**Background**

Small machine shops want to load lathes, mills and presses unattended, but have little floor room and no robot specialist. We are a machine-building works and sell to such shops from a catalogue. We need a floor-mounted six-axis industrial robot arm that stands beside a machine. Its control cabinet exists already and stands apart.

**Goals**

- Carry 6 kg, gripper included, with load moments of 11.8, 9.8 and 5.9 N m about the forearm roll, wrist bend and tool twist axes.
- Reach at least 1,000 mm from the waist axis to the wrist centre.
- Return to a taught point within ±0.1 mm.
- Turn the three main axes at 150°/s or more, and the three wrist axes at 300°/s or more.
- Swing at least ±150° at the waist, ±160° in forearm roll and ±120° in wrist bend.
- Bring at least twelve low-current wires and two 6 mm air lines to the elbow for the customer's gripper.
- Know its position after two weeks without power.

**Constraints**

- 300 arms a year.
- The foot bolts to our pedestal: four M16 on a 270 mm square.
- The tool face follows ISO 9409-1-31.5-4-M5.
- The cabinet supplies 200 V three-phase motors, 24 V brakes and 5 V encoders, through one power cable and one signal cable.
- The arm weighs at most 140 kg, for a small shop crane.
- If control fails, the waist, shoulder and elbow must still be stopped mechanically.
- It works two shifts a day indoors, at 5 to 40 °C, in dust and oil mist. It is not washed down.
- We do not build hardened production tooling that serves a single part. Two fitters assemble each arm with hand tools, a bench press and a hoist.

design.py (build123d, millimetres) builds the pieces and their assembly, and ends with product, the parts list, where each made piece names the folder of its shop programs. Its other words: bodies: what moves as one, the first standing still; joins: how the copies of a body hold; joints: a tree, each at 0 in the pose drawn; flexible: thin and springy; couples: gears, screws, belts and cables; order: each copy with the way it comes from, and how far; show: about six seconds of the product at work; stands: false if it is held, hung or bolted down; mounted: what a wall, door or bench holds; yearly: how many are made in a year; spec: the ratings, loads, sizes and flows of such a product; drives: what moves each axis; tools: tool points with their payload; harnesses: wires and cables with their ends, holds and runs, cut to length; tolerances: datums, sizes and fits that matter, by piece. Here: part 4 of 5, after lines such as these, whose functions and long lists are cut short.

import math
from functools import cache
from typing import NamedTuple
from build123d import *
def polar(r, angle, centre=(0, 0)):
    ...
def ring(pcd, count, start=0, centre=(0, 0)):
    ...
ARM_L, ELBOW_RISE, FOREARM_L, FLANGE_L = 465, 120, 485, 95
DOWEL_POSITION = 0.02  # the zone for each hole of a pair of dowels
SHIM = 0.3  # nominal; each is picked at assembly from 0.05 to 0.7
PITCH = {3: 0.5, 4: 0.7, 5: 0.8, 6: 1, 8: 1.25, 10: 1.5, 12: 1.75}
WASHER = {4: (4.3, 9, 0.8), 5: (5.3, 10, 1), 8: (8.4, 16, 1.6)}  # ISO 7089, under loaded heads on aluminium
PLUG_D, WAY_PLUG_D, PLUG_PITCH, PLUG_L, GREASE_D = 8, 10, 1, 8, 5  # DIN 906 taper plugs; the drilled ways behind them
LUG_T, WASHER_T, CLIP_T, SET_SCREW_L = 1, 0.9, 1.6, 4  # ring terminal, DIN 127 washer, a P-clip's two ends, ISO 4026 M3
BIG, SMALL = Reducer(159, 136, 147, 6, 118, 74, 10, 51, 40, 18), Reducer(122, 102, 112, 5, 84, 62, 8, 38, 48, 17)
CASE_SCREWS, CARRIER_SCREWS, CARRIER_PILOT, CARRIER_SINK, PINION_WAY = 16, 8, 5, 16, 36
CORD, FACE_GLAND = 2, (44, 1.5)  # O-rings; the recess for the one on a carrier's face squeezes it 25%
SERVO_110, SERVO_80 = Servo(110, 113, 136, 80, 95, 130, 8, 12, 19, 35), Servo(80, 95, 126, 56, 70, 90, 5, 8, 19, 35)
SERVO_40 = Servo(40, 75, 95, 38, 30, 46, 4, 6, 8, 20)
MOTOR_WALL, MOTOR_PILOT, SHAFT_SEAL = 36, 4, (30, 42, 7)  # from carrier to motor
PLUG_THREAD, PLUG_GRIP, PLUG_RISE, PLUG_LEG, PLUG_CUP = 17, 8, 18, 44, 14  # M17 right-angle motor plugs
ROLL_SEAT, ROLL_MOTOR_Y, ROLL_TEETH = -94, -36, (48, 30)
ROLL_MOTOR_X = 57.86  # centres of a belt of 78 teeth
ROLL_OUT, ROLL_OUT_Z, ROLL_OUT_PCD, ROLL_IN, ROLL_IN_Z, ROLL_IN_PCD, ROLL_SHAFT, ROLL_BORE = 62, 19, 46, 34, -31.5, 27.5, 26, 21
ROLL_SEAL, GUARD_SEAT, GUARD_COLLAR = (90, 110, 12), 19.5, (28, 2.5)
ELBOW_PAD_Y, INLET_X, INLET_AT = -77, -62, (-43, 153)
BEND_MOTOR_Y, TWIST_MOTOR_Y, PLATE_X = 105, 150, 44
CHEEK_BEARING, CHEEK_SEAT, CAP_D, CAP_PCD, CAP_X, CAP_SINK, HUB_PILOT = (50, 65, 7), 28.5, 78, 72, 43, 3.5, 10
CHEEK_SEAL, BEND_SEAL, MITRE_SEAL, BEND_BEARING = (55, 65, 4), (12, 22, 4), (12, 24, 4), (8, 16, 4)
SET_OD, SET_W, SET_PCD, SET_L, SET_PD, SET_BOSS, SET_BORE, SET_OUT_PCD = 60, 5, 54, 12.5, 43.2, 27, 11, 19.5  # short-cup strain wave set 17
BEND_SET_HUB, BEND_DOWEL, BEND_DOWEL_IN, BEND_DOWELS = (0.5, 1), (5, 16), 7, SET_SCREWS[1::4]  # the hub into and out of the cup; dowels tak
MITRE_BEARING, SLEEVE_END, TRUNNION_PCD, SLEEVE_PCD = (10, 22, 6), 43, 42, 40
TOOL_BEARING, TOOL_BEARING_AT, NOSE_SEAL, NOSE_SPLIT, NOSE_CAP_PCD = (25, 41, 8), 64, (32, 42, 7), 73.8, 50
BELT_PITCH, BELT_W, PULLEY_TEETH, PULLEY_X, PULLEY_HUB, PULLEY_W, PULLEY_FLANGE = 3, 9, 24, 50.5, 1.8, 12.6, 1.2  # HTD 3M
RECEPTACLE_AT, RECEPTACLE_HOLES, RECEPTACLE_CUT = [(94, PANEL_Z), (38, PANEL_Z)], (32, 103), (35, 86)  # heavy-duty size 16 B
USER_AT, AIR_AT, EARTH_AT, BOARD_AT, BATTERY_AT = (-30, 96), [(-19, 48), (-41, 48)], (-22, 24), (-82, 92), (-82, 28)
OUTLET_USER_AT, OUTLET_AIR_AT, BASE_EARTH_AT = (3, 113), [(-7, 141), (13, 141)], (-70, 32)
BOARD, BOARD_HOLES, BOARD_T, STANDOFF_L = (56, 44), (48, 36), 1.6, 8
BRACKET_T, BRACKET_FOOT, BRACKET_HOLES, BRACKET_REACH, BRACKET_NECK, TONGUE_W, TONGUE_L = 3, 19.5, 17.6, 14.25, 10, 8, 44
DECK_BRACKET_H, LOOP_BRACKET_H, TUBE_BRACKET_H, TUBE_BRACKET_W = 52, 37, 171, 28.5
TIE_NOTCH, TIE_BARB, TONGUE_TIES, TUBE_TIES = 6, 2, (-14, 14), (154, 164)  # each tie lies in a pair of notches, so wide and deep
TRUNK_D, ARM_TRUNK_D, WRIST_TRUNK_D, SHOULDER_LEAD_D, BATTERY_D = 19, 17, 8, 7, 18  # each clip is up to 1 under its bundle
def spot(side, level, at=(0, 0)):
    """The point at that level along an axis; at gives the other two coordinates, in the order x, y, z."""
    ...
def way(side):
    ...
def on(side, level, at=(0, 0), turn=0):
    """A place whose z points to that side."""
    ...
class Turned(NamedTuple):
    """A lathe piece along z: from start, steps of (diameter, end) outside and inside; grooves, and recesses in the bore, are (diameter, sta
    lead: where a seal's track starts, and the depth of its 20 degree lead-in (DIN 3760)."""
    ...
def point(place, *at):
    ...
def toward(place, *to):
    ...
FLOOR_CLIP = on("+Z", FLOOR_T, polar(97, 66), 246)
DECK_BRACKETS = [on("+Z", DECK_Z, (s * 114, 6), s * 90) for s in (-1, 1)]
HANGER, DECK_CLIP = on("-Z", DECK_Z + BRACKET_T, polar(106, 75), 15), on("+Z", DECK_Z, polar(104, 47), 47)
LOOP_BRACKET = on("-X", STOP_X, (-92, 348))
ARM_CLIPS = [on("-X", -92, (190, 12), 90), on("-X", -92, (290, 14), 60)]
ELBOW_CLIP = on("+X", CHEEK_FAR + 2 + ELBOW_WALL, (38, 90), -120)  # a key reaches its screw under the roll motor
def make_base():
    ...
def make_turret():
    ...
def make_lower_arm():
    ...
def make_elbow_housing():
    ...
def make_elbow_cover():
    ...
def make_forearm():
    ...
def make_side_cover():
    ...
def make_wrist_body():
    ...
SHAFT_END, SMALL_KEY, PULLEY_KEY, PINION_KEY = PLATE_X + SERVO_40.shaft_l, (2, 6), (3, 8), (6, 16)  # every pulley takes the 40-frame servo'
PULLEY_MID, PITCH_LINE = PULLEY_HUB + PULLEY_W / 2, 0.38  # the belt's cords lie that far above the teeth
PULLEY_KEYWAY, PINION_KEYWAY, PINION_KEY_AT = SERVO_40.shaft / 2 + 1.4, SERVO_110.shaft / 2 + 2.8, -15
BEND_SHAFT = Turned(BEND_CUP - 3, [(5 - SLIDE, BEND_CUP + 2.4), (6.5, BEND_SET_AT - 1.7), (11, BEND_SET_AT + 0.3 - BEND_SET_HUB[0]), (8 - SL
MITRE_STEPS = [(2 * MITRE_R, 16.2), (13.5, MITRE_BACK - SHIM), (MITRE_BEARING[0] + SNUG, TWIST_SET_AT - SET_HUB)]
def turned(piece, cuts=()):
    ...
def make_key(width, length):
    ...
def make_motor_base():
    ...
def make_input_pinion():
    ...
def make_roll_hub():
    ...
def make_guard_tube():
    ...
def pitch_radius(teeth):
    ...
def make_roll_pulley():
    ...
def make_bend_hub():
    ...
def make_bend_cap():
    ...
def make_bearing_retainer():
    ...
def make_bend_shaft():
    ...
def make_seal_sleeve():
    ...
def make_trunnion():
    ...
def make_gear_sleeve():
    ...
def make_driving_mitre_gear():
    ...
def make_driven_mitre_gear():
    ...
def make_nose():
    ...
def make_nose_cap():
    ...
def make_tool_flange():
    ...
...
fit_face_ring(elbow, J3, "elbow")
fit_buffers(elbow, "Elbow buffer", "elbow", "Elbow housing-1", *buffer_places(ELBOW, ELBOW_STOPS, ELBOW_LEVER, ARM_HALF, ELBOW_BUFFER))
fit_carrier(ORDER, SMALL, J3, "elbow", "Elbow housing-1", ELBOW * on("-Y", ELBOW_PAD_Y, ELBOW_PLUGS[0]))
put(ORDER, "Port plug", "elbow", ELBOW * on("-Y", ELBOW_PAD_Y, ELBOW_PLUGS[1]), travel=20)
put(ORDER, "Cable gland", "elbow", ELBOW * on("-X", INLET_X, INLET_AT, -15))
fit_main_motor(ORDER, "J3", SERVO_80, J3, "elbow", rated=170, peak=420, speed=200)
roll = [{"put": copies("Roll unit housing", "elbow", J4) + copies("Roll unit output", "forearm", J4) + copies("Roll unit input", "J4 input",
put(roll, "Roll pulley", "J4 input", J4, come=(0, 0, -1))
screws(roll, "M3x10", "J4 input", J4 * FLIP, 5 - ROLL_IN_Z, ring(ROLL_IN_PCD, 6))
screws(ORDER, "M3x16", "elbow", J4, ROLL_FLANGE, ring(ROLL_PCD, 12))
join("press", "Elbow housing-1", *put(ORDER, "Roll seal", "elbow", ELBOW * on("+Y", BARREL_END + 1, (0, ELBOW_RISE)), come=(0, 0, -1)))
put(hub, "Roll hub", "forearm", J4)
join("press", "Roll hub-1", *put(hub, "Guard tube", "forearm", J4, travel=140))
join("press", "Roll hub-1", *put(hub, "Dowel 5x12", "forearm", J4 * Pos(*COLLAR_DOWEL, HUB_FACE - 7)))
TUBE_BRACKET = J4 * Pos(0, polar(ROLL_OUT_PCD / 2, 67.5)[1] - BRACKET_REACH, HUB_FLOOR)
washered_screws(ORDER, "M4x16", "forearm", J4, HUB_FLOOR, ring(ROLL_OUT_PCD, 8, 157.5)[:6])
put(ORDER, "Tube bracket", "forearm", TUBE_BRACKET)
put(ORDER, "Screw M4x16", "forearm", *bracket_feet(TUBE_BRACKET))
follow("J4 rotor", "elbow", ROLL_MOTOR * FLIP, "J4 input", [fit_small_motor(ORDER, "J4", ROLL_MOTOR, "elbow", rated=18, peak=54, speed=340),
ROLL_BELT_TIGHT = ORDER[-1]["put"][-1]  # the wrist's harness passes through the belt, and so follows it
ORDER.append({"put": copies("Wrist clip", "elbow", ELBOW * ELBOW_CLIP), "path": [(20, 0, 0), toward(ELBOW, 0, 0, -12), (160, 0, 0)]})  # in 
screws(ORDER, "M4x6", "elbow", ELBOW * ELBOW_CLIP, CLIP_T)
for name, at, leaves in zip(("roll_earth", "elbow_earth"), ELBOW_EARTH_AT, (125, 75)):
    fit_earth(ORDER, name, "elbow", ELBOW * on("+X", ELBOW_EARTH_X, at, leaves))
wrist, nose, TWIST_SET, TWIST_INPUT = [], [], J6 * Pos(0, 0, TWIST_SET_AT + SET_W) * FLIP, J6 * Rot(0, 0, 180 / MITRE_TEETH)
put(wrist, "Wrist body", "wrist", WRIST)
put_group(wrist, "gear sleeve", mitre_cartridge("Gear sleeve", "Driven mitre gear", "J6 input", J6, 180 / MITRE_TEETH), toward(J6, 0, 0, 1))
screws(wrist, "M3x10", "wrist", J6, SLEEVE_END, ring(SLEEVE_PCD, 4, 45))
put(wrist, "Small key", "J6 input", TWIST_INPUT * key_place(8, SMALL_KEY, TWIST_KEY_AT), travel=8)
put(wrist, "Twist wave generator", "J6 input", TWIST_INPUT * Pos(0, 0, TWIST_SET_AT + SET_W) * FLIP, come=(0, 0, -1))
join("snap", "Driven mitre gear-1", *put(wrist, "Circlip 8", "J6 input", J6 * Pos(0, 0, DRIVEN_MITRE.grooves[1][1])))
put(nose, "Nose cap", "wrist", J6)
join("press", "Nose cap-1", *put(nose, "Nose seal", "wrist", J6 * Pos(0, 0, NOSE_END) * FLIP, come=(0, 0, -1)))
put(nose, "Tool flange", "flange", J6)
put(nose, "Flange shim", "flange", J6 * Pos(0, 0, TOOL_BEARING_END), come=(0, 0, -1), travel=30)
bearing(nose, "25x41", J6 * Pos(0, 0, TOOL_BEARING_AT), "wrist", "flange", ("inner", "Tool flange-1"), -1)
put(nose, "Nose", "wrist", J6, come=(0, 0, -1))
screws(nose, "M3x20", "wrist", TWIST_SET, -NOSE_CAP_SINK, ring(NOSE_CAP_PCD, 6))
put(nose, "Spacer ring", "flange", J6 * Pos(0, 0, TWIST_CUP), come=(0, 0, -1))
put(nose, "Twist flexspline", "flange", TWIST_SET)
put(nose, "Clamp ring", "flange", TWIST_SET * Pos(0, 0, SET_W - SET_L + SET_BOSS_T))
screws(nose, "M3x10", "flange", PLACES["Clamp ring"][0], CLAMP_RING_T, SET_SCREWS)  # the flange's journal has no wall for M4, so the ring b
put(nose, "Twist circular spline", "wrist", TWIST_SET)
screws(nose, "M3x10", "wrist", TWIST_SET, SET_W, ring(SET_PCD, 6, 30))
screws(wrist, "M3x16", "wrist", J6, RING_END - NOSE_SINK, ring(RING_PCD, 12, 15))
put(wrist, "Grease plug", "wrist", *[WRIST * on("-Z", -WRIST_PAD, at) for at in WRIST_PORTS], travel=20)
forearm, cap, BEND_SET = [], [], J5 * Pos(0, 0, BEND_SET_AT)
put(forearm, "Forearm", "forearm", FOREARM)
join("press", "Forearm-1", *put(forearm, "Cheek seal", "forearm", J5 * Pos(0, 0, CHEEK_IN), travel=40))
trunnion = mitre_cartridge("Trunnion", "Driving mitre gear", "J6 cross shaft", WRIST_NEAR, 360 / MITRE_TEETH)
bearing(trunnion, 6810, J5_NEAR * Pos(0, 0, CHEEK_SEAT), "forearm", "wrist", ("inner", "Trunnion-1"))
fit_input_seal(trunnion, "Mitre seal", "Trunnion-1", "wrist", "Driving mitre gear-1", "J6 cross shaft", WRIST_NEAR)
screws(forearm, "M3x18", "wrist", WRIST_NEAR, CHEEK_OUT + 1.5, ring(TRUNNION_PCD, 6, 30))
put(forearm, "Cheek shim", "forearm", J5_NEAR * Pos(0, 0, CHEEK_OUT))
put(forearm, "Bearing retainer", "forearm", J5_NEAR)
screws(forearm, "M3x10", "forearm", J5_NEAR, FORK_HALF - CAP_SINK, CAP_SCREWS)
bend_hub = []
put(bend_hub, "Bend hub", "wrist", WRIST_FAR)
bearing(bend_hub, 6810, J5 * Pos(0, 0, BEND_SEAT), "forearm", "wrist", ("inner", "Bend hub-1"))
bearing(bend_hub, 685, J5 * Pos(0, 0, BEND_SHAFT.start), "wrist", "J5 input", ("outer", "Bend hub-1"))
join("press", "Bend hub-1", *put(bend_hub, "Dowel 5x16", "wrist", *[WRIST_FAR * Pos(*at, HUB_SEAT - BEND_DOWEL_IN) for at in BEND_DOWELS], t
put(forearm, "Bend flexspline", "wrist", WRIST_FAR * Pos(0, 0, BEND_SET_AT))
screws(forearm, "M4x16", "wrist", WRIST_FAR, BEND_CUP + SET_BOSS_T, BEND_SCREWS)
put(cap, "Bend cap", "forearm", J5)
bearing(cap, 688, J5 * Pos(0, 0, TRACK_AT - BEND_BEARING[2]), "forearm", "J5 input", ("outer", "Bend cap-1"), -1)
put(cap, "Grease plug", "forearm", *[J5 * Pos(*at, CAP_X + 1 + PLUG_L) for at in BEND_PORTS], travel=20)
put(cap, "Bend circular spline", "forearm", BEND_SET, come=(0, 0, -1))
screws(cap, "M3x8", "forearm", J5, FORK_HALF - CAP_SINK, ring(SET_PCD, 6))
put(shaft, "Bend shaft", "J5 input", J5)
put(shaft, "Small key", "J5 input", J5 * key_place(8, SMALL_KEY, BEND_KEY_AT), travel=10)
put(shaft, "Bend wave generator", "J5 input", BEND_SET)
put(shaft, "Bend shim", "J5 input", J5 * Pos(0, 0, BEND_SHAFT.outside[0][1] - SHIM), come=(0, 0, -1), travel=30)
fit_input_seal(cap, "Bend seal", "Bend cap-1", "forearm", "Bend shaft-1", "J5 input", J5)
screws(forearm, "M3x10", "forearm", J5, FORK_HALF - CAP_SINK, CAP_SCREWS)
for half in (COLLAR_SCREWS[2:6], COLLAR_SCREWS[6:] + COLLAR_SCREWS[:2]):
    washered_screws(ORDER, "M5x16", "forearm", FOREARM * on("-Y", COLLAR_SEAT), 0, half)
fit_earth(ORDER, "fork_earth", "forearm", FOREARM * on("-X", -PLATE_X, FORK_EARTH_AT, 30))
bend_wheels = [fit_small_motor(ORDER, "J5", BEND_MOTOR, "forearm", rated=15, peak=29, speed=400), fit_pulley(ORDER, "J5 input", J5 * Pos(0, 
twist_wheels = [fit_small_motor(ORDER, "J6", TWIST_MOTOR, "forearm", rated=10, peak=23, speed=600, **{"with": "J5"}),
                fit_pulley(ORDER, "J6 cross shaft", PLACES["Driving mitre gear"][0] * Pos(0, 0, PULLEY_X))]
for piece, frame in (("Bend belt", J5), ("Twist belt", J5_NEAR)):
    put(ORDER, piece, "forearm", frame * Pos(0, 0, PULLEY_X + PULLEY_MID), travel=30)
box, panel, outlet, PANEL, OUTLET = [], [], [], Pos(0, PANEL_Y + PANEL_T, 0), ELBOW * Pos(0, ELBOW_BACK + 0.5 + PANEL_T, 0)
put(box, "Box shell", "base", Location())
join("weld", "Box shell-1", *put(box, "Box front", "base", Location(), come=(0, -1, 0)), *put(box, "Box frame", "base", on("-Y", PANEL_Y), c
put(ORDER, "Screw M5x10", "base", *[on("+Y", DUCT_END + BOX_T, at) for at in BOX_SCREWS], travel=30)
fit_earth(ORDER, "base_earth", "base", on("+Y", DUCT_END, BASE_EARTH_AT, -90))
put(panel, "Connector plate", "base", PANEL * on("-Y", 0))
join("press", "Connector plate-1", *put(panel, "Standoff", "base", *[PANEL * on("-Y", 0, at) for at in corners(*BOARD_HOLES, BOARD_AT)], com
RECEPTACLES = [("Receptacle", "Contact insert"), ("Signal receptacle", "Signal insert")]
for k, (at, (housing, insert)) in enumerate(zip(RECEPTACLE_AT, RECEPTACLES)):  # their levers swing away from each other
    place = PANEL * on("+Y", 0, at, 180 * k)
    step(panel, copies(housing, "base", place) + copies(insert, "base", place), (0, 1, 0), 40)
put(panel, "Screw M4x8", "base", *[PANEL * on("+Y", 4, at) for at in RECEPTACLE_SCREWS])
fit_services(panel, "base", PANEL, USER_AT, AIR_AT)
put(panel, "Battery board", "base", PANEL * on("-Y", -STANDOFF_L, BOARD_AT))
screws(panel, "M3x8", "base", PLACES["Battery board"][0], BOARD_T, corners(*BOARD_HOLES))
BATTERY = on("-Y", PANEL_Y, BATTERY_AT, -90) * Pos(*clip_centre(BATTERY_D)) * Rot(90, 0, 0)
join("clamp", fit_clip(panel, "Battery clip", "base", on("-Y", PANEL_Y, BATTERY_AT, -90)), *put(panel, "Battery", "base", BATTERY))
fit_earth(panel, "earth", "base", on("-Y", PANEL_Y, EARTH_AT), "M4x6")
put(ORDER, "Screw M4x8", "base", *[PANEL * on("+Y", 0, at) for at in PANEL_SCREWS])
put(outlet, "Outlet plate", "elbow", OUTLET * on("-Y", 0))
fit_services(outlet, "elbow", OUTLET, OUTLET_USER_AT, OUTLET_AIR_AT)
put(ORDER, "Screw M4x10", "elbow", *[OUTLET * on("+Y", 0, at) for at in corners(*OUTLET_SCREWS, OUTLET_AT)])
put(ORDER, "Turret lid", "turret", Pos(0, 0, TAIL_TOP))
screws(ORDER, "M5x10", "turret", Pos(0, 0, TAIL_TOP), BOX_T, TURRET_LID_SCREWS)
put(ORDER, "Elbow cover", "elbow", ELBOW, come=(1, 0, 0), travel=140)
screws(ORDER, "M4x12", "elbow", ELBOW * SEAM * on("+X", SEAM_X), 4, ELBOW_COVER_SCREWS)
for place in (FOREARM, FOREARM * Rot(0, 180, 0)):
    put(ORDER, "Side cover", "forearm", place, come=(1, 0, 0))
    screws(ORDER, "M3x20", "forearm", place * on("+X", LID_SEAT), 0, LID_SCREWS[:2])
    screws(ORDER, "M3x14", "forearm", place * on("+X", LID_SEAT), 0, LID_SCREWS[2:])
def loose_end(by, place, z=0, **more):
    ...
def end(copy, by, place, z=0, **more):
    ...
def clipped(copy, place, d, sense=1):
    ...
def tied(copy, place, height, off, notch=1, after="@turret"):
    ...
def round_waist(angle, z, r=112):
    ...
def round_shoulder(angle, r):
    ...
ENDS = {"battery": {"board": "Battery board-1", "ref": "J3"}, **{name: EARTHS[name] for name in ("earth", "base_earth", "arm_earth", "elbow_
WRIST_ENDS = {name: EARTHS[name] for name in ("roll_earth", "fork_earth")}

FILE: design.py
for name, at, (housing, insert) in zip(("power", "signal"), RECEPTACLE_AT, RECEPTACLES):
    ENDS[name] = end(housing + "-1", "heavy-duty 40", PANEL * on("-Y", -6, at), drawn=insert + "-1", fitted_in_place=True, keyed="coding pins")
ENDS["signal"].update(mm2=0.25, amps=4)
for name, by, at in (("wrist_power", "Micro-Fit 2x6", (-2, 76)), ("wrist_signal", "DF11 2x6", (20, 66))):  # the wrist's harness parts here, under the elbow cover
    ENDS[name] = loose_end(by, ELBOW * on("-Y", 14, at), mates="Wrist." + name, body="elbow", after="Wrist clip-1")
    WRIST_ENDS[name] = loose_end(by, ELBOW * on("+Y", 14, at), mates="Arm." + name, body="elbow", after="Wrist clip-1")
for k, (name, frame, user_at, air_at) in enumerate((("in", PANEL, USER_AT, AIR_AT), ("out", OUTLET, OUTLET_USER_AT, OUTLET_AIR_AT))):
    cups = frame * on("-Y", -12, user_at)
    ENDS[f"user_{name}"] = end(f"User socket-{k + 1}", "solder", cups, pins={str(n + 1): point(cups, *at, 0) for n, at in enumerate(ring(12, 11) + ring(6, 5))})
    for n, at in enumerate(air_at):
        ENDS[f"air{n + 1}_{name}"] = end(f"Air union-{2 * k + n + 1}", "fitting", frame * on("-Y", -14, at))
BOND = "1.5 mm2 PTFE flex green-yellow"
CORE_COLOURS = ("white", "brown", "green", "yellow", "grey", "pink", "blue", "red", "black", "violet", "grey-pink", "red-blue")  # DIN 47100
WIRES = [["PE", *pair, BOND] for pair in (("power.PE", "earth.1"), ("earth.1", "base_earth.1"), ("base_earth.1", "arm_earth.1"), ("arm_earth.1", "elbow_earth.1"))]
CABLES = [{"kind": "black PU hose 6x4", "d": 6, "from": f"air{n}_in", "to": f"air{n}_out"} for n in (1, 2)]
CABLES += [{"kind": "8x0.08 thin-wall PTFE robot cable", "d": 4.1, "from": "user_in", "to": "user_out",
            "cores": [[f"USER{n}", str(n), str(n), colour, 0.5] for n, colour in enumerate(CORE_COLOURS[:8], first)]} for first in (1, 9)]
BACK_UP = [core for k in range(6) for core in ([f"BAT{k + 1}>J{k + 1}_BAT", str(2 * k + 1), str(6 * k + 5)], [f"GND>J{k + 1}_0V", str(2 * k + 2), str(6 * k + 2)])]
CABLES.append({"kind": "12x0.14 cable", "d": 5.8, "from": "battery", "to": "signal", "cores": [[*core, colour, 0.001] for core, colour in zip(BACK_UP, CORE_COLOURS)]})
WRIST_WIRES, WRIST_CABLES = [["PE", "roll_earth.1", "fork_earth.1", BOND]], []


def motor_wires(joint, gauge, amps, brake, start, stop):
    """Phases, earth and brake of one axis; start and stop: a plug, and how many of its pins come before."""
    cores = [(f"{joint}_{phase}", f"{gauge} PTFE flex 600 V {colour}", amps) for phase, colour in zip("UVW", ("red", "white", "black"))]
    cores += [("PE", f"{gauge} PTFE flex 600 V green-yellow", 0), (f"{joint}_BRAKE+", "AWG26 PTFE flex yellow", brake), (f"{joint}_BRAKE-", "AWG26 PTFE flex blue", brake)]
    return [[net, f"{start[0]}.{start[1] + n}", f"{stop[0]}.{stop[1] + n}", *wire] for n, (net, *wire) in enumerate(cores, 1)]


def encoder_cable(joint, start, stop):
    """Supply pair, data pair and battery core in one screen, whose drain is FG. The longest, J5's, loses 0.23 V of its 5 V."""
    cores = (("5V", "red", 0.15), ("0V", "black", 0.15), ("D+", "blue", 0.02), ("D-", "white", 0.02), ("BAT", "orange", 0.001), ("FG", "grey drain", 0))
    return {"kind": "5x0.08 screened twisted-pair robot cable", "d": 4, "from": start[0], "to": stop[0],
            "cores": [[f"{joint}_{net}", str(start[1] + n), str(stop[1] + n), *core] for n, (net, *core) in enumerate(cores, 1)]}


for k, rating in enumerate([("AWG18", 5, 0.8)] * 2 + [("AWG20", 4, 0.5)] + [("AWG24", 1.1, 0.3)] * 3):
    joint = f"J{k + 1}"
    for n, (name, (motor, socket)) in enumerate(zip(("motor", "encoder"), SOCKETS[joint])):
        if k < 2:
            plug = end(motor, "M17 6", socket * on("+X", PLUG_LEG - PLUG_CUP, (0, PLUG_RISE)), drawn=f"Motor plug-{2 * k + n + 1}", keyed="insert coding")
        else:
            plug = end(motor, ("Micro-Fit 2x3", "JST GH 6")[n], socket, keyed="lead length and axis label")
        if k < 4:
            ENDS[f"{joint}_{name}"] = {**plug, "after": f"@{joint} motor"}
        else:
            WRIST_ENDS[f"{joint}_{name}"] = plug
    to_motor, to_encoder = (f"{joint}_motor", 0), (f"{joint}_encoder", 0)
    if k >= 4:
        power_pair, signal_pair = ("wrist_power", 6 * (k - 4)), ("wrist_signal", 6 * (k - 4))
        WRIST_WIRES += motor_wires(joint, *rating, power_pair, to_motor)
        WRIST_CABLES.append(encoder_cable(joint, signal_pair, to_encoder))
        to_motor, to_encoder = power_pair, signal_pair
    WIRES += motor_wires(joint, *rating, ("power", 6 * k), to_motor)
    CABLES.append(encoder_cable(joint, ("signal", 6 * k), to_encoder))
HOLDS = {
    "box": {"at": (-38, 192, 52), "along": (-0.45, -0.9, 0)},
    "floor": clipped("Trunk clip-1", FLOOR_CLIP, TRUNK_D),
    "hanger": tied("Deck bracket-1", HANGER, DECK_BRACKET_H, -TRUNK_D / 2),
    "hanger_back": tied("Deck bracket-1", HANGER, DECK_BRACKET_H, -TRUNK_D / 2, 0),
    "deck": {"at": round_waist(128, 186, 108), "along": (*polar(1, 222), 0.3)},
    "far_pad": tied("Deck bracket-2", DECK_BRACKETS[0], DECK_BRACKET_H, BRACKET_T + ARM_TRUNK_D / 2),
    "shoulder": clipped("Shoulder clip-1", DECK_CLIP, SHOULDER_LEAD_D, -1),
    "near_pad": tied("Deck bracket-3", DECK_BRACKETS[1], DECK_BRACKET_H, BRACKET_T + 5),
    "loop_back": tied("Loop bracket-1", LOOP_BRACKET, LOOP_BRACKET_H, BRACKET_T + ARM_TRUNK_D / 2, 1, "Loop bracket-1"),
    "loop": tied("Loop bracket-1", LOOP_BRACKET, LOOP_BRACKET_H, BRACKET_T + ARM_TRUNK_D / 2, 0, "Loop bracket-1"),
    "arm_low": clipped("Arm clip-1", ARM * ARM_CLIPS[0], ARM_TRUNK_D, -1),
    "arm_high": clipped("Arm clip-2", ARM * ARM_CLIPS[1], ARM_TRUNK_D, -1),
    "inlet": {"by": "Cable gland-1", "at": point(ELBOW, INLET_X - 12, *INLET_AT), "along": (1, 0, 0), "after": "Cable gland-1"},
    "elbow": {"at": point(ELBOW, -4, -14, 154), "along": toward(ELBOW, 0.5, 0.85, 0)}}
WRIST_HOLDS = {
    "roll": clipped("Wrist clip-1", ELBOW * ELBOW_CLIP, WRIST_TRUNK_D, -1),
    **{name: {"tie": "Tube bracket-1", "at": point(TUBE_BRACKET, 0, -WRIST_TRUNK_D / 2, z), "along": toward(J4, 0, 0, 1)} for name, z in zip(("twist", "tube"), TUBE_TIES)}}
TONGUE_SPAN, TUBE_SPAN = (b - a for a, b in (TONGUE_TIES, TUBE_TIES))


def run(*via, cover="sleeve"):
    return {"via": list(via), "cover": cover}


def inside(link, *points):
    return [point(link, *at) for at in points]


# Along the roll axis, and inside the sleeves of the three loops, the wires, cables and hoses lie loose, so that each bends and twists about its own axis.
# The trunk's bight in the duct is service slack: it lets the connector plate be drawn back and laid down.
RUNS = [
    run("power", 180, "box"), run("signal", 122, "box"), run("user_in", 120, "box"), run("battery", 145, "box"),
    ["air1_in", 72, "box"], ["air2_in", 67, "box"], ["earth", 130, "box"], ["base_earth", 190, (-60, 222, 80), (-10, 232, 62), "box"],
    run("box", 225, (-54, 172, 52), (-70, 145, 46), (-45, 118, 36), (0, 117, 28), "floor", cover="braid"),
    run("floor", 595, round_waist(20, 26, 118), round_waist(-28, 27, 118), round_waist(-58, 74), round_waist(-28, 124, 98), round_waist(20, 124, 104), "hanger", TONGUE_SPAN, "hanger_back"),
    run("hanger_back", 114, round_waist(106, 152, 110), "deck", cover="braid"),
    run("deck", 90, "J1_motor"), run("deck", 125, "J1_encoder"),
    run("deck", 170, (-60, 64, 200), (0, 76, 192), "shoulder"), run("shoulder", 85, "near_pad"),
    run("near_pad", 235, (90, -42, 305), "J2_motor", cover="conduit 7"), run("near_pad", 255, (104, -36, 305), "J2_encoder", cover="conduit 7"),
    run("deck", 115, "far_pad", cover="braid"),
    run("far_pad", 180, (-104, -34, 265), "loop_back", TONGUE_SPAN, "loop", cover="braid"),
    run("loop", 450, round_shoulder(250, 86), round_shoulder(215, 66), round_shoulder(170, 58), round_shoulder(125, 66), round_shoulder(85, 68), round_shoulder(48, 94), "arm_low"),
    run("arm_low", 98, "arm_high"), ["arm_low", 66, "arm_earth"],
    run("arm_high", 400, (-108, 200, 605), (-125, 270, 650), (-165, 300, 690), (-140, 262, 702), "inlet"),
    run("inlet", 86, "elbow", cover="braid"),
    run("elbow", 120, "user_out"), ["elbow", 82, "air1_out"], ["elbow", 85, "air2_out"], ["elbow", 135, *inside(ELBOW, (28, 4, 135), (33, -16, 90)), "elbow_earth"],
    run("elbow", 145, *inside(ELBOW, (28, 14, 105), (50, 4, 85)), "J3_motor"), run("elbow", 180, *inside(ELBOW, (28, 24, 105), (70, 14, 85)), "J3_encoder"),
    run("elbow", 125, *inside(ELBOW, (25, 34, 156)), "J4_motor"), run("elbow", 93, *inside(ELBOW, (28, 18, 150)), "J4_encoder"),
    run("elbow", 130, *inside(ELBOW, (14, 12, 135), (12, -6, 108), (0, -14, 86)), "wrist_power"),
    run("elbow", 140, *inside(ELBOW, (16, 10, 137), (21, -4, 108), (20, -17, 84)), "wrist_signal")]
WRIST_RUNS = [
    run("wrist_power", 68, "roll"), run("wrist_signal", 90, "roll"), ["roll_earth", 110, *inside(ELBOW, (30, 36, 80), (2, 52, 104)), "roll"],
    ["roll", 360, *inside(ELBOW, (0, -50, ELBOW_RISE), (0, -120, ELBOW_RISE), (0, -195, ELBOW_RISE - 26)), "twist", TUBE_SPAN, "tube"], ["tube", 90, *inside(FOREARM, (-20, 176, 8), (-44, 168, 15), (-48, 168, 24)), "fork_earth"],
    run("tube", 154, *inside(FOREARM, (10, 174, 25), (27, 135, 33), (25, 104, 27)), "J5_motor"), ["tube", 146, *inside(FOREARM, (4, 174, 27), (24, 140, 34), (20, 115, 27)), "J5_encoder"],
    run("tube", 104, *inside(FOREARM, (-14, 178, 22), (-26, 163, 27)), "J6_motor"), ["tube", 86, *inside(FOREARM, (-8, 176, 14), (-14, 154, 22)), "J6_encoder"]]
# The arm's harness goes into the open base. Its free end is drawn up through the deck, and tied to the hanger, as the turret is lowered;
# it is then clipped to each link in turn. The wrist's is threaded forward through the guard tube, small plugs first.
HARNESSES = [
    {"name": "Arm", "after": f"Screw M6x30-{CASE_SCREWS}", "ends": ENDS, "holds": HOLDS, "runs": RUNS, "wires": WIRES, "cables": CABLES},
    {"name": "Wrist", "after": ROLL_BELT_TIGHT, "ends": WRIST_ENDS, "holds": WRIST_HOLDS, "runs": WRIST_RUNS, "wires": WRIST_WIRES, "cables": WRIST_CABLES},
    {"name": "Battery lead", "after": "Battery-1", "ends": {"pack": end("Battery-1", "lead", BATTERY, 26), "board": {"board": "Battery board-1", "ref": "J1"}}, "holds": {},
     "runs": [["pack", 70, "board"]], "wires": [["PACK", "pack.1", "board.1", "AWG26 red", 0.001], ["GND", "pack.2", "board.2", "AWG26 black", 0.001]]}]

if __name__ == "__main__":
    base = make_base()
    turret = make_turret()
    lower_arm = make_lower_arm()
    elbow_housing = make_elbow_housing()
    elbow_cover = make_elbow_cover()
    forearm = make_forearm()
    side_cover = make_side_cover()
    wrist_body = make_wrist_body()
    motor_base = make_motor_base()
    input_pinion = make_input_pinion()
    roll_hub = make_roll_hub()
    guard_tube = make_guard_tube()
    roll_pulley = make_roll_pulley()
    bend_hub = make_bend_hub()
    bend_cap = make_bend_cap()
    bearing_retainer = make_bearing_retainer()
    bend_shaft = make_bend_shaft()
    seal_sleeve = make_seal_sleeve()
    trunnion = make_trunnion()
    gear_sleeve = make_gear_sleeve()
    driving_mitre_gear = make_driving_mitre_gear()
    driven_mitre_gear = make_driven_mitre_gear()
    nose = make_nose()
    nose_cap = make_nose_cap()
    tool_flange = make_tool_flange()
    stop_post = make_stop_post()
    stop_bar = make_stop_bar()
    waist_buffer = make_waist_buffer()
    shoulder_buffer = make_shoulder_buffer()
    elbow_buffer = make_elbow_buffer()
    box_shell = make_box_shell()
    box_front = make_box_front()
    box_frame = make_box_frame()
    connector_plate = make_connector_plate()
    outlet_plate = make_outlet_plate()
    turret_lid = make_turret_lid()
    motor_plate = make_motor_plate()
    clamp_ring = make_clamp_ring()
    spacer_ring = make_spacer_ring()
    deck_bracket = make_deck_bracket()
    loop_bracket = make_loop_bracket()
    tube_bracket = make_tube_bracket()
    floor_liner = make_floor_liner()
    wall_liner = make_wall_liner()
    battery_board = make_battery_board()
    large_reducer_case = make_reducer_case(BIG)
    large_reducer_carrier = make_reducer_carrier(BIG)
    large_reducer_crank = make_reducer_crank(BIG)
    small_reducer_case = make_reducer_case(SMALL)
    small_reducer_carrier = make_reducer_carrier(SMALL)
    small_reducer_crank = make_reducer_crank(SMALL)
    large_o_ring = make_o_ring(BIG.pilot - 3.6)
    small_o_ring = make_o_ring(SMALL.pilot - 3.6)
    face_o_ring = make_o_ring(FACE_GLAND[0] - 2 * CORD)
    bonded_seal = make_washer(6.7, 10, 1)
    lock_washer = make_washer(4.1, 7.6, WASHER_T)
    washer_m4 = make_washer(*WASHER[4])
    washer_m5 = make_washer(*WASHER[5])
    washer_m8 = make_washer(*WASHER[8])
    mitre_shim = make_washer(MITRE_BEARING[0] + 0.1, MITRE_STEPS[1][0], SHIM)
    cheek_shim = make_washer(SET_OD, CHEEK_BEARING[1] - 0.2, SHIM)
    flange_shim = make_washer(TOOL_BEARING[0] + 0.1, 29, SHIM)
    bend_shim = make_washer(5.1, BEND_SHAFT.outside[1][0], SHIM)
    dowel_5x12 = make_dowel(5, 12)
    dowel_5x16 = make_dowel(*BEND_DOWEL)
    dowel_6x16 = make_dowel(6, 16)
    dowel_8x24 = make_dowel(8, 24)
    dowel_12x40 = make_dowel(12, 40)
    servo_110_case = make_servo_case(SERVO_110)
    servo_110_rotor = make_servo_rotor(SERVO_110)
    servo_80_case = make_servo_case(SERVO_80)
    servo_80_rotor = make_servo_rotor(SERVO_80)
    servo_40_case = make_servo_case(SERVO_40)
    servo_40_rotor = make_servo_rotor(SERVO_40)
    motor_plug = make_motor_plug()
    roll_unit_housing = make_roll_unit_housing()
    roll_unit_output = make_roll_unit_output()
    roll_unit_input = make_roll_unit_input()
    bend_circular_spline = make_circular_spline()
    bend_flexspline = make_flexspline(BEND_DOWELS)
    bend_wave_generator = make_wave_generator(*BEND_SET_HUB)
    twist_circular_spline = make_circular_spline()
    twist_flexspline = make_flexspline()
    twist_wave_generator = make_wave_generator()
    bearing_6810_outer_ring = make_bearing_ring(*CHEEK_BEARING, True)
    bearing_6810_inner_ring = make_bearing_ring(*CHEEK_BEARING, False)
    bearing_25x41_outer_ring = make_bearing_ring(*TOOL_BEARING, True)
    bearing_25x41_inner_ring = make_bearing_ring(*TOOL_BEARING, False)
    bearing_6900_outer_ring = make_bearing_ring(*MITRE_BEARING, True)
    bearing_6900_inner_ring = make_bearing_ring(*MITRE_BEARING, False)
    bearing_688_outer_ring = make_bearing_ring(*BEND_BEARING, True)
    bearing_688_inner_ring = make_bearing_ring(*BEND_BEARING, False)
    bearing_685_outer_ring = make_bearing_ring(5, 11, 5, True)
    bearing_685_inner_ring = make_bearing_ring(5, 11, 5, False)
    shaft_seal = make_shaft_seal(*SHAFT_SEAL)
    nose_seal = make_shaft_seal(*NOSE_SEAL)

    roll_seal = make_shaft_seal(*ROLL_SEAL)
    cheek_seal = make_shaft_seal(*CHEEK_SEAL)
    bend_seal = make_shaft_seal(*BEND_SEAL)
    mitre_seal = make_shaft_seal(*MITRE_SEAL)
    circlip_10 = make_circlip(9.6, 13, 1)
    circlip_8 = make_circlip(7.6, 10.6, 0.8)
    pinion_key = make_key(*PINION_KEY)
    small_key = make_key(*SMALL_KEY)
    pulley_key = make_key(*PULLEY_KEY)
    flanged_pulley = make_pulley(PULLEY_TEETH, True)
    plain_pulley = make_pulley(PULLEY_TEETH, False)
    roll_motor_pulley = make_pulley(ROLL_TEETH[1], True)
    bend_belt = make_belt(BEND_MOTOR_Y)
    twist_belt = make_belt(TWIST_MOTOR_Y)
    roll_belt = make_belt(ROLL_MOTOR_X, *ROLL_TEETH)
    grease_plug = make_grease_plug()
    way_plug = make_grease_plug(WAY_PLUG_D)
    port_plug = make_port_plug()
    trunk_clip = make_p_clip(TRUNK_D)
    arm_clip = make_p_clip(ARM_TRUNK_D)
    wrist_clip = make_p_clip(WRIST_TRUNK_D)
    shoulder_clip = make_p_clip(SHOULDER_LEAD_D)
    battery_clip = make_p_clip(BATTERY_D)
    cable_gland = make_cable_gland()
    user_socket = make_panel_fitting(20, 12, 23, 15, 16)
    user_socket_nut = make_panel_nut(20, 23)
    air_union = make_panel_fitting(12, 14, 14, 14, 6)
    air_union_nut = make_panel_nut(12, 14)
    receptacle = make_receptacle()
    contact_insert = make_contact_insert()
    signal_receptacle = make_receptacle()
    signal_insert = make_contact_insert(2)
    battery = make_battery()
    standoff = turned(Turned(0, [(4.2, STANDOFF_L)], [(3, STANDOFF_L)], edge=0.05))
    set_screw = make_set_screw()
    pad_plug = make_set_screw(8, 10, 4)
    side_plug = make_set_screw(10, 10, 5)
    screw_m3x8 = make_cap_screw(3, 8)
    screw_m3x10 = make_cap_screw(3, 10)
    screw_m3x14 = make_cap_screw(3, 14)
    screw_m3x16 = make_cap_screw(3, 16)
    screw_m3x18 = make_cap_screw(3, 18)
    screw_m3x20 = make_cap_screw(3, 20)
    screw_m4x6 = make_cap_screw(4, 6)
    screw_m4x8 = make_cap_screw(4, 8)
    screw_m4x10 = make_cap_screw(4, 10)
    screw_m4x12 = make_cap_screw(4, 12)
    screw_m4x16 = make_cap_screw(4, 16)
    screw_m5x10 = make_cap_screw(5, 10)
    screw_m5x16 = make_cap_screw(5, 16)
    screw_m5x30 = make_cap_screw(5, 30)
    screw_m6x30 = make_cap_screw(6, 30)
    screw_m6x80 = make_cap_screw(6, 80)
    screw_m8x20 = make_cap_screw(8, 20)
    screw_m8x25 = make_cap_screw(8, 25)
    screw_m8x35 = make_cap_screw(8, 35)
    screw_m10x30 = make_cap_screw(10, 30)
    screw_m10x35 = make_cap_screw(10, 35)
    screw_m12x60 = make_cap_screw(12, 60)
    assembly = Compound(children=[
        *[place * base for place in PLACES["Base"]],  # Base
        *[place * turret for place in PLACES["Turret"]],  # Turret
        *[place * lower_arm for place in PLACES["Lower arm"]],  # Lower arm
        *[place * elbow_housing for place in PLACES["Elbow housing"]],  # Elbow housing
        *[place * elbow_cover for place in PLACES["Elbow cover"]],  # Elbow cover
        *[place * forearm for place in PLACES["Forearm"]],  # Forearm
        *[place * side_cover for place in PLACES["Side cover"]],  # Side cover
        *[place * wrist_body for place in PLACES["Wrist body"]],  # Wrist body
        *[place * motor_base for place in PLACES["Motor base"]],  # Motor base
        *[place * input_pinion for place in PLACES["Input pinion"]],  # Input pinion
        *[place * roll_hub for place in PLACES["Roll hub"]],  # Roll hub
        *[place * guard_tube for place in PLACES["Guard tube"]],  # Guard tube
        *[place * roll_pulley for place in PLACES["Roll pulley"]],  # Roll pulley
        *[place * bend_hub for place in PLACES["Bend hub"]],  # Bend hub
        *[place * bend_cap for place in PLACES["Bend cap"]],  # Bend cap
        *[place * bearing_retainer for place in PLACES["Bearing retainer"]],  # Bearing retainer
        *[place * bend_shaft for place in PLACES["Bend shaft"]],  # Bend shaft
        *[place * seal_sleeve for place in PLACES["Seal sleeve"]],  # Seal sleeve
        *[place * trunnion for place in PLACES["Trunnion"]],  # Trunnion
        *[place * gear_sleeve for place in PLACES["Gear sleeve"]],  # Gear sleeve
        *[place * driving_mitre_gear for place in PLACES["Driving mitre gear"]],  # Driving mitre gear
        *[place * driven_mitre_gear for place in PLACES["Driven mitre gear"]],  # Driven mitre gear
        *[place * nose for place in PLACES["Nose"]],  # Nose
        *[place * nose_cap for place in PLACES["Nose cap"]],  # Nose cap
        *[place * tool_flange for place in PLACES["Tool flange"]],  # Tool flange
        *[place * stop_post for place in PLACES["Stop post"]],  # Stop post
        *[place * stop_bar for place in PLACES["Stop bar"]],  # Stop bar
        *[place * waist_buffer for place in PLACES["Waist buffer"]],  # Waist buffer
        *[place * shoulder_buffer for place in PLACES["Shoulder buffer"]],  # Shoulder buffer
        *[place * elbow_buffer for place in PLACES["Elbow buffer"]],  # Elbow buffer
        *[place * box_shell for place in PLACES["Box shell"]],  # Box shell
        *[place * box_front for place in PLACES["Box front"]],  # Box front
        *[place * box_frame for place in PLACES["Box frame"]],  # Box frame
        *[place * connector_plate for place in PLACES["Connector plate"]],  # Connector plate
        *[place * outlet_plate for place in PLACES["Outlet plate"]],  # Outlet plate
        *[place * turret_lid for place in PLACES["Turret lid"]],  # Turret lid
        *[place * motor_plate for place in PLACES["Motor plate"]],  # Motor plate
        *[place * clamp_ring for place in PLACES["Clamp ring"]],  # Clamp ring
        *[place * spacer_ring for place in PLACES["Spacer ring"]],  # Spacer ring
        *[place * deck_bracket for place in PLACES["Deck bracket"]],  # Deck bracket
        *[place * loop_bracket for place in PLACES["Loop bracket"]],  # Loop bracket
        *[place * tube_bracket for place in PLACES["Tube bracket"]],  # Tube bracket
        *[place * floor_liner for place in PLACES["Floor liner"]],  # Floor liner
        *[place * wall_liner for place in PLACES["Wall liner"]],  # Wall liner
        *[place * battery_board for place in PLACES["Battery board"]],  # Battery board
        *[place * large_reducer_case for place in PLACES["Large reducer case"]],  # Large reducer case
        *[place * large_reducer_carrier for place in PLACES["Large reducer carrier"]],  # Large reducer carrier
        *[place * large_reducer_crank for place in PLACES["Large reducer crank"]],  # Large reducer crank
        *[place * small_reducer_case for place in PLACES["Small reducer case"]],  # Small reducer case
        *[place * small_reducer_carrier for place in PLACES["Small reducer carrier"]],  # Small reducer carrier
        *[place * small_reducer_crank for place in PLACES["Small reducer crank"]],  # Small reducer crank
        *[place * large_o_ring for place in PLACES["Large O-ring"]],  # Large O-ring
        *[place * small_o_ring for place in PLACES["Small O-ring"]],  # Small O-ring
        *[place * face_o_ring for place in PLACES["Face O-ring"]],  # Face O-ring
        *[place * bonded_seal for place in PLACES["Bonded seal"]],  # Bonded seal
        *[place * lock_washer for place in PLACES["Lock washer"]],  # Lock washer
        *[place * washer_m4 for place in PLACES["Washer M4"]],  # Washer M4
        *[place * washer_m5 for place in PLACES["Washer M5"]],  # Washer M5
        *[place * washer_m8 for place in PLACES["Washer M8"]],  # Washer M8
        *[place * mitre_shim for place in PLACES["Mitre shim"]],  # Mitre shim
        *[place * cheek_shim for place in PLACES["Cheek shim"]],  # Cheek shim
        *[place * flange_shim for place in PLACES["Flange shim"]],  # Flange shim
        *[place * bend_shim for place in PLACES["Bend shim"]],  # Bend shim
        *[place * dowel_5x12 for place in PLACES["Dowel 5x12"]],  # Dowel 5x12
        *[place * dowel_5x16 for place in PLACES["Dowel 5x16"]],  # Dowel 5x16
        *[place * dowel_6x16 for place in PLACES["Dowel 6x16"]],  # Dowel 6x16
        *[place * dowel_8x24 for place in PLACES["Dowel 8x24"]],  # Dowel 8x24
        *[place * dowel_12x40 for place in PLACES["Dowel 12x40"]],  # Dowel 12x40
        *[place * servo_110_case for place in PLACES["Servo 110 case"]],  # Servo 110 case
        *[place * servo_110_rotor for place in PLACES["Servo 110 rotor"]],  # Servo 110 rotor
        *[place * servo_80_case for place in PLACES["Servo 80 case"]],  # Servo 80 case
        *[place * servo_80_rotor for place in PLACES["Servo 80 rotor"]],  # Servo 80 rotor
        *[place * servo_40_case for place in PLACES["Servo 40 case"]],  # Servo 40 case
        *[place * servo_40_rotor for place in PLACES["Servo 40 rotor"]],  # Servo 40 rotor
        *[place * motor_plug for place in PLACES["Motor plug"]],  # Motor plug
        *[place * roll_unit_housing for place in PLACES["Roll unit housing"]],  # Roll unit housing
        *[place * roll_unit_output for place in PLACES["Roll unit output"]],  # Roll unit output
        *[place * roll_unit_input for place in PLACES["Roll unit input"]],  # Roll unit input
        *[place * bend_circular_spline for place in PLACES["Bend circular spline"]],  # Bend circular spline
        *[place * bend_flexspline for place in PLACES["Bend flexspline"]],  # Bend flexspline
        *[place * bend_wave_generator for place in PLACES["Bend wave generator"]],  # Bend wave generator
        *[place * twist_circular_spline for place in PLACES["Twist circular spline"]],  # Twist circular spline
        *[place * twist_flexspline for place in PLACES["Twist flexspline"]],  # Twist flexspline
        *[place * twist_wave_generator for place in PLACES["Twist wave generator"]],  # Twist wave generator
        *[place * bearing_6810_outer_ring for place in PLACES["Bearing 6810 outer ring"]],  # Bearing 6810 outer ring
        *[place * bearing_6810_inner_ring for place in PLACES["Bearing 6810 inner ring"]],  # Bearing 6810 inner ring
        *[place * bearing_25x41_outer_ring for place in PLACES["Bearing 25x41 outer ring"]],  # Bearing 25x41 outer ring
        *[place * bearing_25x41_inner_ring for place in PLACES["Bearing 25x41 inner ring"]],  # Bearing 25x41 inner ring
        *[place * bearing_6900_outer_ring for place in PLACES["Bearing 6900 outer ring"]],  # Bearing 6900 outer ring
        *[place * bearing_6900_inner_ring for place in PLACES["Bearing 6900 inner ring"]],  # Bearing 6900 inner ring
        *[place * bearing_688_outer_ring for place in PLACES["Bearing 688 outer ring"]],  # Bearing 688 outer ring
        *[place * bearing_688_inner_ring for place in PLACES["Bearing 688 inner ring"]],  # Bearing 688 inner ring
        *[place * bearing_685_outer_ring for place in PLACES["Bearing 685 outer ring"]],  # Bearing 685 outer ring
        *[place * bearing_685_inner_ring for place in PLACES["Bearing 685 inner ring"]],  # Bearing 685 inner ring
        *[place * shaft_seal for place in PLACES["Shaft seal"]],  # Shaft seal
        *[place * nose_seal for place in PLACES["Nose seal"]],  # Nose seal
        *[place * roll_seal for place in PLACES["Roll seal"]],  # Roll seal
        *[place * cheek_seal for place in PLACES["Cheek seal"]],  # Cheek seal
        *[place * bend_seal for place in PLACES["Bend seal"]],  # Bend seal
        *[place * mitre_seal for place in PLACES["Mitre seal"]],  # Mitre seal
        *[place * circlip_10 for place in PLACES["Circlip 10"]],  # Circlip 10
        *[place * circlip_8 for place in PLACES["Circlip 8"]],  # Circlip 8
        *[place * pinion_key for place in PLACES["Pinion key"]],  # Pinion key
        *[place * small_key for place in PLACES["Small key"]],  # Small key
        *[place * pulley_key for place in PLACES["Pulley key"]],  # Pulley key
        *[place * flanged_pulley for place in PLACES["Flanged pulley"]],  # Flanged pulley
        *[place * plain_pulley for place in PLACES["Plain pulley"]],  # Plain pulley
        *[place * roll_motor_pulley for place in PLACES["Roll motor pulley"]],  # Roll motor pulley
        *[place * bend_belt for place in PLACES["Bend belt"]],  # Bend belt
        *[place * twist_belt for place in PLACES["Twist belt"]],  # Twist belt
        *[place * roll_belt for place in PLACES["Roll belt"]],  # Roll belt
        *[place * grease_plug for place in PLACES["Grease plug"]],  # Grease plug
        *[place * way_plug for place in PLACES["Way plug"]],  # Way plug
        *[place * port_plug for place in PLACES["Port plug"]],  # Port plug
        *[place * trunk_clip for place in PLACES["Trunk clip"]],  # Trunk clip
        *[place * arm_clip for place in PLACES["Arm clip"]],  # Arm clip
        *[place * wrist_clip for place in PLACES["Wrist clip"]],  # Wrist clip
        *[place * shoulder_clip for place in PLACES["Shoulder clip"]],  # Shoulder clip
        *[place * battery_clip for place in PLACES["Battery clip"]],  # Battery clip
        *[place * cable_gland for place in PLACES["Cable gland"]],  # Cable gland
        *[place * user_socket for place in PLACES["User socket"]],  # User socket
        *[place * user_socket_nut for place in PLACES["User socket nut"]],  # User socket nut
        *[place * air_union for place in PLACES["Air union"]],  # Air union
        *[place * air_union_nut for place in PLACES["Air union nut"]],  # Air union nut
        *[place * receptacle for place in PLACES["Receptacle"]],  # Receptacle
        *[place * contact_insert for place in PLACES["Contact insert"]],  # Contact insert
        *[place * signal_receptacle for place in PLACES["Signal receptacle"]],  # Signal receptacle
        *[place * signal_insert for place in PLACES["Signal insert"]],  # Signal insert
        *[place * battery for place in PLACES["Battery"]],  # Battery
        *[place * standoff for place in PLACES["Standoff"]],  # Standoff
        *[place * set_screw for place in PLACES["Set screw"]],  # Set screw
        *[place * pad_plug for place in PLACES["Pad plug"]],  # Pad plug
        *[place * side_plug for place in PLACES["Side plug"]],  # Side plug
        *[place * screw_m3x8 for place in PLACES["Screw M3x8"]],  # Screw M3x8
        *[place * screw_m3x10 for place in PLACES["Screw M3x10"]],  # Screw M3x10
        *[place * screw_m3x14 for place in PLACES["Screw M3x14"]],  # Screw M3x14
        *[place * screw_m3x16 for place in PLACES["Screw M3x16"]],  # Screw M3x16
        *[place * screw_m3x18 for place in PLACES["Screw M3x18"]],  # Screw M3x18
        *[place * screw_m3x20 for place in PLACES["Screw M3x20"]],  # Screw M3x20
        *[place * screw_m4x6 for place in PLACES["Screw M4x6"]],  # Screw M4x6
        *[place * screw_m4x8 for place in PLACES["Screw M4x8"]],  # Screw M4x8
        *[place * screw_m4x10 for place in PLACES["Screw M4x10"]],  # Screw M4x10
        *[place * screw_m4x12 for place in PLACES["Screw M4x12"]],  # Screw M4x12
        *[place * screw_m4x16 for place in PLACES["Screw M4x16"]],  # Screw M4x16
        *[place * screw_m5x10 for place in PLACES["Screw M5x10"]],  # Screw M5x10
        *[place * screw_m5x16 for place in PLACES["Screw M5x16"]],  # Screw M5x16
        *[place * screw_m5x30 for place in PLACES["Screw M5x30"]],  # Screw M5x30
        *[place * screw_m6x30 for place in PLACES["Screw M6x30"]],  # Screw M6x30
        *[place * screw_m6x80 for place in PLACES["Screw M6x80"]],  # Screw M6x80
        *[place * screw_m8x20 for place in PLACES["Screw M8x20"]],  # Screw M8x20
        *[place * screw_m8x25 for place in PLACES["Screw M8x25"]],  # Screw M8x25
        *[place * screw_m8x35 for place in PLACES["Screw M8x35"]],  # Screw M8x35
        *[place * screw_m10x30 for place in PLACES["Screw M10x30"]],  # Screw M10x30
        *[place * screw_m10x35 for place in PLACES["Screw M10x35"]],  # Screw M10x35
        *[place * screw_m12x60 for place in PLACES["Screw M12x60"]],  # Screw M12x60
    ])


def tapped(d, places, start, stop):
    return [{"male": False, "d": d, "pitch": PITCH[d], "from": [*at, start], "to": [*at, stop]} for at in places]


def threaded(d, pitch, stop, male=True):
    return [{"male": male, "d": d, "pitch": pitch, "from": [0, 0, 0], "to": [0, 0, stop]}]


def pulley_thread(teeth):
    return [{"male": False, "d": 3, "pitch": PITCH[3], "from": [pitch_radius(teeth) - 1.7, 0, PULLEY_MID], "to": [PULLEY_KEYWAY, 0, PULLEY_MID]}]


def dowelled(cuts, name, seat):
    """A pair of dowel holes that meets another pair: reamed in one set-up, and gauged from the face that seats, on which seat lies."""
    holes = next(cut for cut in cuts if cut.name == name)
    middles = [spot(holes.side, holes.level, at) - way(holes.side) * holes.depth / 2 for at in holes.at]
    return {"datums": [tuple(spot(holes.side, holes.level, seat))], "features": [{"at": tuple(at), "d": holes.d, "size": "H7", "position": DOWEL_POSITION} for at in middles]}


PAINT = "#e4e6dc paint"
LARGE_REDUCER = "cycloidal reducer with main bearings and seal, 159 flange, 120 to 1, 412 N m"
SMALL_REDUCER = "cycloidal reducer with main bearings and seal, 122 flange, 107 to 1, 170 N m"
ROLL_UNIT = "strain wave reducer, hollow unit 20 with crossed roller bearing, 50 to 1, 25 N m, bore 21"
BEND_UNIT = "strain wave reducer, short-cup component set 17, 80 to 1, 15 N m, boss with two dowel holes 5 H7"
TWIST_UNIT = "strain wave reducer, short-cup component set 17, 50 to 1, 11 N m"
MOTOR_110 = "AC servo motor, 110 frame, 200 V 1200 W, 4 N m, 3000 to 4000 rpm, with 24 V brake and absolute encoder"
MOTOR_80 = "AC servo motor, 80 frame, 200 V 750 W, 2.4 N m, 3000 to 5000 rpm, with 24 V brake and absolute encoder"
MOTOR_40 = "AC servo motor, 40 frame, 200 V 100 W, 0.32 N m, 3000 to 6000 rpm, with 24 V brake and absolute encoder"
RECEPTACLE = "heavy-duty connector, bulkhead housing 16 B with lever and 40-pin crimp insert, 250 V 10 A"
SIGNAL_RECEPTACLE = "heavy-duty connector, bulkhead housing 16 B with lever and 40-pin signal insert, crimp contacts for 0.08 to 0.25 mm2, 50 V 4 A"

product = {
    "name": "Six-axis industrial robot arm, 6 kg",
    "yearly": 300,
    "pieces": {
        "Base": {"folder": "base", "material": "cast iron", "finish": PAINT},
        "Turret": {"folder": "turret", "material": "ductile iron", "finish": PAINT},
        "Lower arm": {"folder": "lower_arm", "material": "cast iron", "finish": PAINT},
        "Elbow housing": {"folder": "elbow_housing", "material": "aluminium A356", "finish": PAINT},
        "Elbow cover": {"folder": "elbow_cover", "material": "aluminium A356", "finish": PAINT},
        "Forearm": {"folder": "forearm", "material": "aluminium A356", "finish": PAINT},
        "Side cover": {"folder": "side_cover", "material": "aluminium A356", "finish": PAINT},
        "Wrist body": {"folder": "wrist_body", "material": "aluminium A356", "finish": PAINT},
        "Motor base": {"folder": "motor_base", "material": "cast iron", "finish": "grey steel"},
        "Input pinion": {"folder": "input_pinion", "material": "case-hardening steel 16MnCr5", "finish": "bright steel"},
        "Roll hub": {"folder": "roll_hub", "material": "aluminium 6061-T6", "finish": PAINT},
        "Guard tube": {"folder": "guard_tube", "material": "acetal (POM)", "finish": "white plastic"},
        "Roll pulley": {"folder": "roll_pulley", "material": "aluminium 6061-T6", "finish": "aluminium"},
        "Bend hub": {"folder": "bend_hub", "material": "alloy steel 42CrMo4", "finish": "bright steel"},
        "Bend cap": {"folder": "bend_cap", "material": "aluminium 6061-T6", "finish": "aluminium"},
        "Bearing retainer": {"folder": "bearing_retainer", "material": "aluminium 6061-T6", "finish": "aluminium"},
        "Bend shaft": {"folder": "bend_shaft", "material": "alloy steel 42CrMo4", "finish": "bright steel"},
        "Seal sleeve": {"folder": "seal_sleeve", "material": "bearing steel 100Cr6", "finish": "ground steel"},
        "Trunnion": {"folder": "trunnion", "material": "alloy steel 42CrMo4", "finish": "bright steel"},
        "Gear sleeve": {"folder": "gear_sleeve", "material": "aluminium 6061-T6", "finish": "aluminium"},
        "Driving mitre gear": {"folder": "driving_mitre_gear", "material": "case-hardening steel 16MnCr5", "finish": "bright steel"},
        "Driven mitre gear": {"folder": "driven_mitre_gear", "material": "case-hardening steel 16MnCr5", "finish": "bright steel"},
        "Nose": {"folder": "nose", "material": "aluminium 6061-T6", "finish": PAINT},
        "Nose cap": {"folder": "nose_cap", "material": "aluminium 6061-T6", "finish": PAINT},
        "Tool flange": {"folder": "tool_flange", "material": "alloy steel 42CrMo4", "finish": "bright steel"},
        "Stop post": {"folder": "stop_post", "material": "structural steel S355", "finish": PAINT},
        "Stop bar": {"folder": "stop_bar", "material": "structural steel S355", "finish": PAINT},
        "Waist buffer": {"folder": "waist_buffer", "material": "rubber NBR", "finish": "black rubber"},
        "Shoulder buffer": {"folder": "shoulder_buffer", "material": "rubber NBR", "finish": "black rubber"},
        "Elbow buffer": {"folder": "elbow_buffer", "material": "rubber NBR", "finish": "black rubber"},
        "Box shell": {"folder": "box_shell", "material": "steel DC01", "finish": PAINT},
        "Box front": {"folder": "box_front", "material": "steel DC01", "finish": PAINT},
        "Box frame": {"folder": "box_frame", "material": "mild steel S235", "finish": PAINT},
        "Connector plate": {"folder": "connector_plate", "material": "steel DC01", "finish": "zinc steel"},
        "Outlet plate": {"folder": "outlet_plate", "material": "steel DC01", "finish": PAINT},
        "Turret lid": {"folder": "turret_lid", "material": "steel DC01", "finish": PAINT},
        "Motor plate": {"folder": "motor_plate", "material": "mild steel S235", "finish": "zinc steel"},
        "Clamp ring": {"folder": "clamp_ring", "material": "steel C45", "finish": "blackened steel"},
        "Spacer ring": {"folder": "spacer_ring", "material": "steel C45", "finish": "blackened steel"},
        "Deck bracket": {"folder": "deck_bracket", "material": "structural steel S355", "finish": "zinc steel"},
        "Loop bracket": {"folder": "loop_bracket", "material": "structural steel S355", "finish": "zinc steel"},
        "Tube bracket": {"folder": "tube_bracket", "material": "structural steel S355", "finish": "zinc steel"},
        "Floor liner": {"folder": "floor_liner", "material": "PET", "finish": "white plastic"},
        "Wall liner": {"folder": "wall_liner", "material": "PET", "finish": "white plastic"},
        "Battery board": {"folder": "battery_board", "material": "FR4", "finish": "green plastic"},
        "Large reducer case": {"bought": LARGE_REDUCER, "material": "alloy steel", "finish": "blackened steel", "grams": 2300},
        "Large reducer carrier": {"bought": LARGE_REDUCER, "material": "alloy steel", "finish": "grey steel", "grams": 3700, "threads": tapped(BIG.carrier_screw, ring(BIG.carrier_pcd, CARRIER_SCREWS, 22.5), 0, -19)},
        "Large reducer crank": {"bought": LARGE_REDUCER, "material": "alloy steel", "finish": "bright steel", "grams": 150},
        "Small reducer case": {"bought": SMALL_REDUCER, "material": "alloy steel", "finish": "blackened steel", "grams": 1200},
        "Small reducer carrier": {"bought": SMALL_REDUCER, "material": "alloy steel", "finish": "grey steel", "grams": 1650, "threads": tapped(SMALL.carrier_screw, ring(SMALL.carrier_pcd, CARRIER_SCREWS, 22.5), 0, -19)},
        "Small reducer crank": {"bought": SMALL_REDUCER, "material": "alloy steel", "finish": "bright steel", "grams": 100},
        "Large O-ring": {"bought": "O-ring NBR 132 x 2", "material": "rubber NBR", "finish": "black rubber", "grams": 1.6},
        "Small O-ring": {"bought": "O-ring NBR 98 x 2", "material": "rubber NBR", "finish": "black rubber", "grams": 1.2},
        "Face O-ring": {"bought": "O-ring NBR 40 x 2", "material": "rubber NBR", "finish": "black rubber", "grams": 0.5},
        "Bonded seal": {"bought": "bonded seal M6, 6.7 x 10 x 1, nitrile", "material": "steel", "finish": "zinc steel", "grams": 0.3},
        "Lock washer": {"bought": "spring lock washer M4, DIN 127 B, 4.1 x 7.6 x 0.9", "material": "steel", "finish": "zinc steel", "grams": 0.2},
        "Washer M4": {"bought": "ISO7089 M4", "finish": "zinc steel"},
        "Washer M5": {"bought": "ISO7089 M5", "finish": "zinc steel"},
        "Washer M8": {"bought": "ISO7089 M8", "finish": "zinc steel"},
        "Mitre shim": {"bought": "bearing shim ring 10 x 13.5 x 0.3, from a graded set", "material": "steel", "finish": "bright steel", "grams": 0.15},
        "Cheek shim": {"bought": "bearing shim ring 60 x 64.8 x 0.3, from a graded set", "material": "steel", "finish": "bright steel", "grams": 1.1},
        "Flange shim": {"bought": "bearing shim ring 25 x 29 x 0.3, from a set graded by 0.01", "material": "steel", "finish": "bright steel", "grams": 0.4},
        "Bend shim": {"bought": "bearing shim ring 5 x 6.5 x 0.3, from a graded set", "material": "steel", "finish": "bright steel", "grams": 0.03},
        "Dowel 5x12": {"bought": "ISO2338 5x12"},
        "Dowel 5x16": {"bought": "ISO2338 5x16"},
        "Dowel 6x16": {"bought": "ISO2338 6x16"},
        "Dowel 8x24": {"bought": "ISO2338 8x24"},
        "Dowel 12x40": {"bought": "ISO2338 12x40"},

        "Servo 110 case": {"bought": MOTOR_110, "material": "aluminium", "finish": "#141416 paint", "grams": 5200, "threads": [{"male": True, "d": PLUG_THREAD, "pitch": 1, "from": point(s, 0, 0, 0), "to": point(s, 0, 0, PLUG_GRIP)} for s in servo_sockets(SERVO_110)]},
        "Servo 110 rotor": {"bought": MOTOR_110, "material": "steel", "finish": "bright steel", "grams": 1100, "threads": tapped(6, [(0, 0)], -35, -19)},
        "Servo 80 case": {"bought": MOTOR_80, "material": "aluminium", "finish": "#141416 paint", "grams": 2400},
        "Servo 80 rotor": {"bought": MOTOR_80, "material": "steel", "finish": "bright steel", "grams": 500, "threads": tapped(6, [(0, 0)], -35, -19)},
        "Servo 40 case": {"bought": MOTOR_40, "material": "aluminium", "finish": "#141416 paint", "grams": 500},
        "Servo 40 rotor": {"bought": MOTOR_40, "material": "steel", "finish": "bright steel", "grams": 80},
        "Motor plug": {"bought": "right-angle servo plug M17, 6 pins", "material": "zinc", "finish": "#1a1a1c paint", "grams": 70, "threads": threaded(PLUG_THREAD, 1, PLUG_GRIP, False)},
        "Roll unit housing": {"bought": ROLL_UNIT, "material": "steel", "finish": "grey steel", "grams": 938},
        "Roll unit output": {"bought": ROLL_UNIT, "material": "alloy steel", "finish": "bright steel", "grams": 276, "threads": tapped(4, ring(ROLL_OUT_PCD, 8, 22.5), ROLL_OUT_Z, ROLL_OUT_Z - 10)},
        "Roll unit input": {"bought": ROLL_UNIT, "material": "alloy steel", "finish": "bright steel", "grams": 120, "threads": tapped(3, ring(ROLL_IN_PCD, 6), ROLL_IN_Z, ROLL_IN_Z + 5.7)},
        "Bend circular spline": {"bought": BEND_UNIT, "material": "alloy steel", "finish": "grey steel", "grams": 48, "threads": tapped(3, ring(SET_PCD, 6), SET_W, 0)},
        "Bend flexspline": {"bought": BEND_UNIT, "material": "alloy steel", "finish": "bright steel", "grams": 16},
        "Bend wave generator": {"bought": BEND_UNIT, "material": "bearing steel", "finish": "bright steel", "grams": 40},
        "Twist circular spline": {"bought": TWIST_UNIT, "material": "alloy steel", "finish": "grey steel", "grams": 48, "threads": tapped(3, ring(SET_PCD, 6), SET_W, 0)},
        "Twist flexspline": {"bought": TWIST_UNIT, "material": "alloy steel", "finish": "bright steel", "grams": 16},
        "Twist wave generator": {"bought": TWIST_UNIT, "material": "bearing steel", "finish": "bright steel", "grams": 40},
        "Bearing 6810 outer ring": {"bought": "thin section bearing 50 x 65 x 7, radial, sealed, 6.1 kN", "material": "bearing steel", "finish": "ground steel", "grams": 35},
        "Bearing 6810 inner ring": {"bought": "thin section bearing 50 x 65 x 7, radial, sealed, 6.1 kN", "material": "bearing steel", "finish": "ground steel", "grams": 17},
        "Bearing 25x41 outer ring": {"bought": "crossed roller bearing 25 x 41 x 8, 3.63 kN", "material": "bearing steel", "finish": "ground steel", "grams": 36},
        "Bearing 25x41 inner ring": {"bought": "crossed roller bearing 25 x 41 x 8, 3.63 kN", "material": "bearing steel", "finish": "ground steel", "grams": 14},
        "Bearing 6900 outer ring": {"bought": "deep groove ball bearing 6900-2RS C3, 10 x 22 x 6, sealed", "material": "bearing steel", "finish": "ground steel", "grams": 7.5},
        "Bearing 6900 inner ring": {"bought": "deep groove ball bearing 6900-2RS C3, 10 x 22 x 6, sealed", "material": "bearing steel", "finish": "ground steel", "grams": 2.5},
        "Bearing 688 outer ring": {"bought": "deep groove ball bearing 688 C3, 8 x 16 x 4, open", "material": "bearing steel", "finish": "ground steel", "grams": 3},
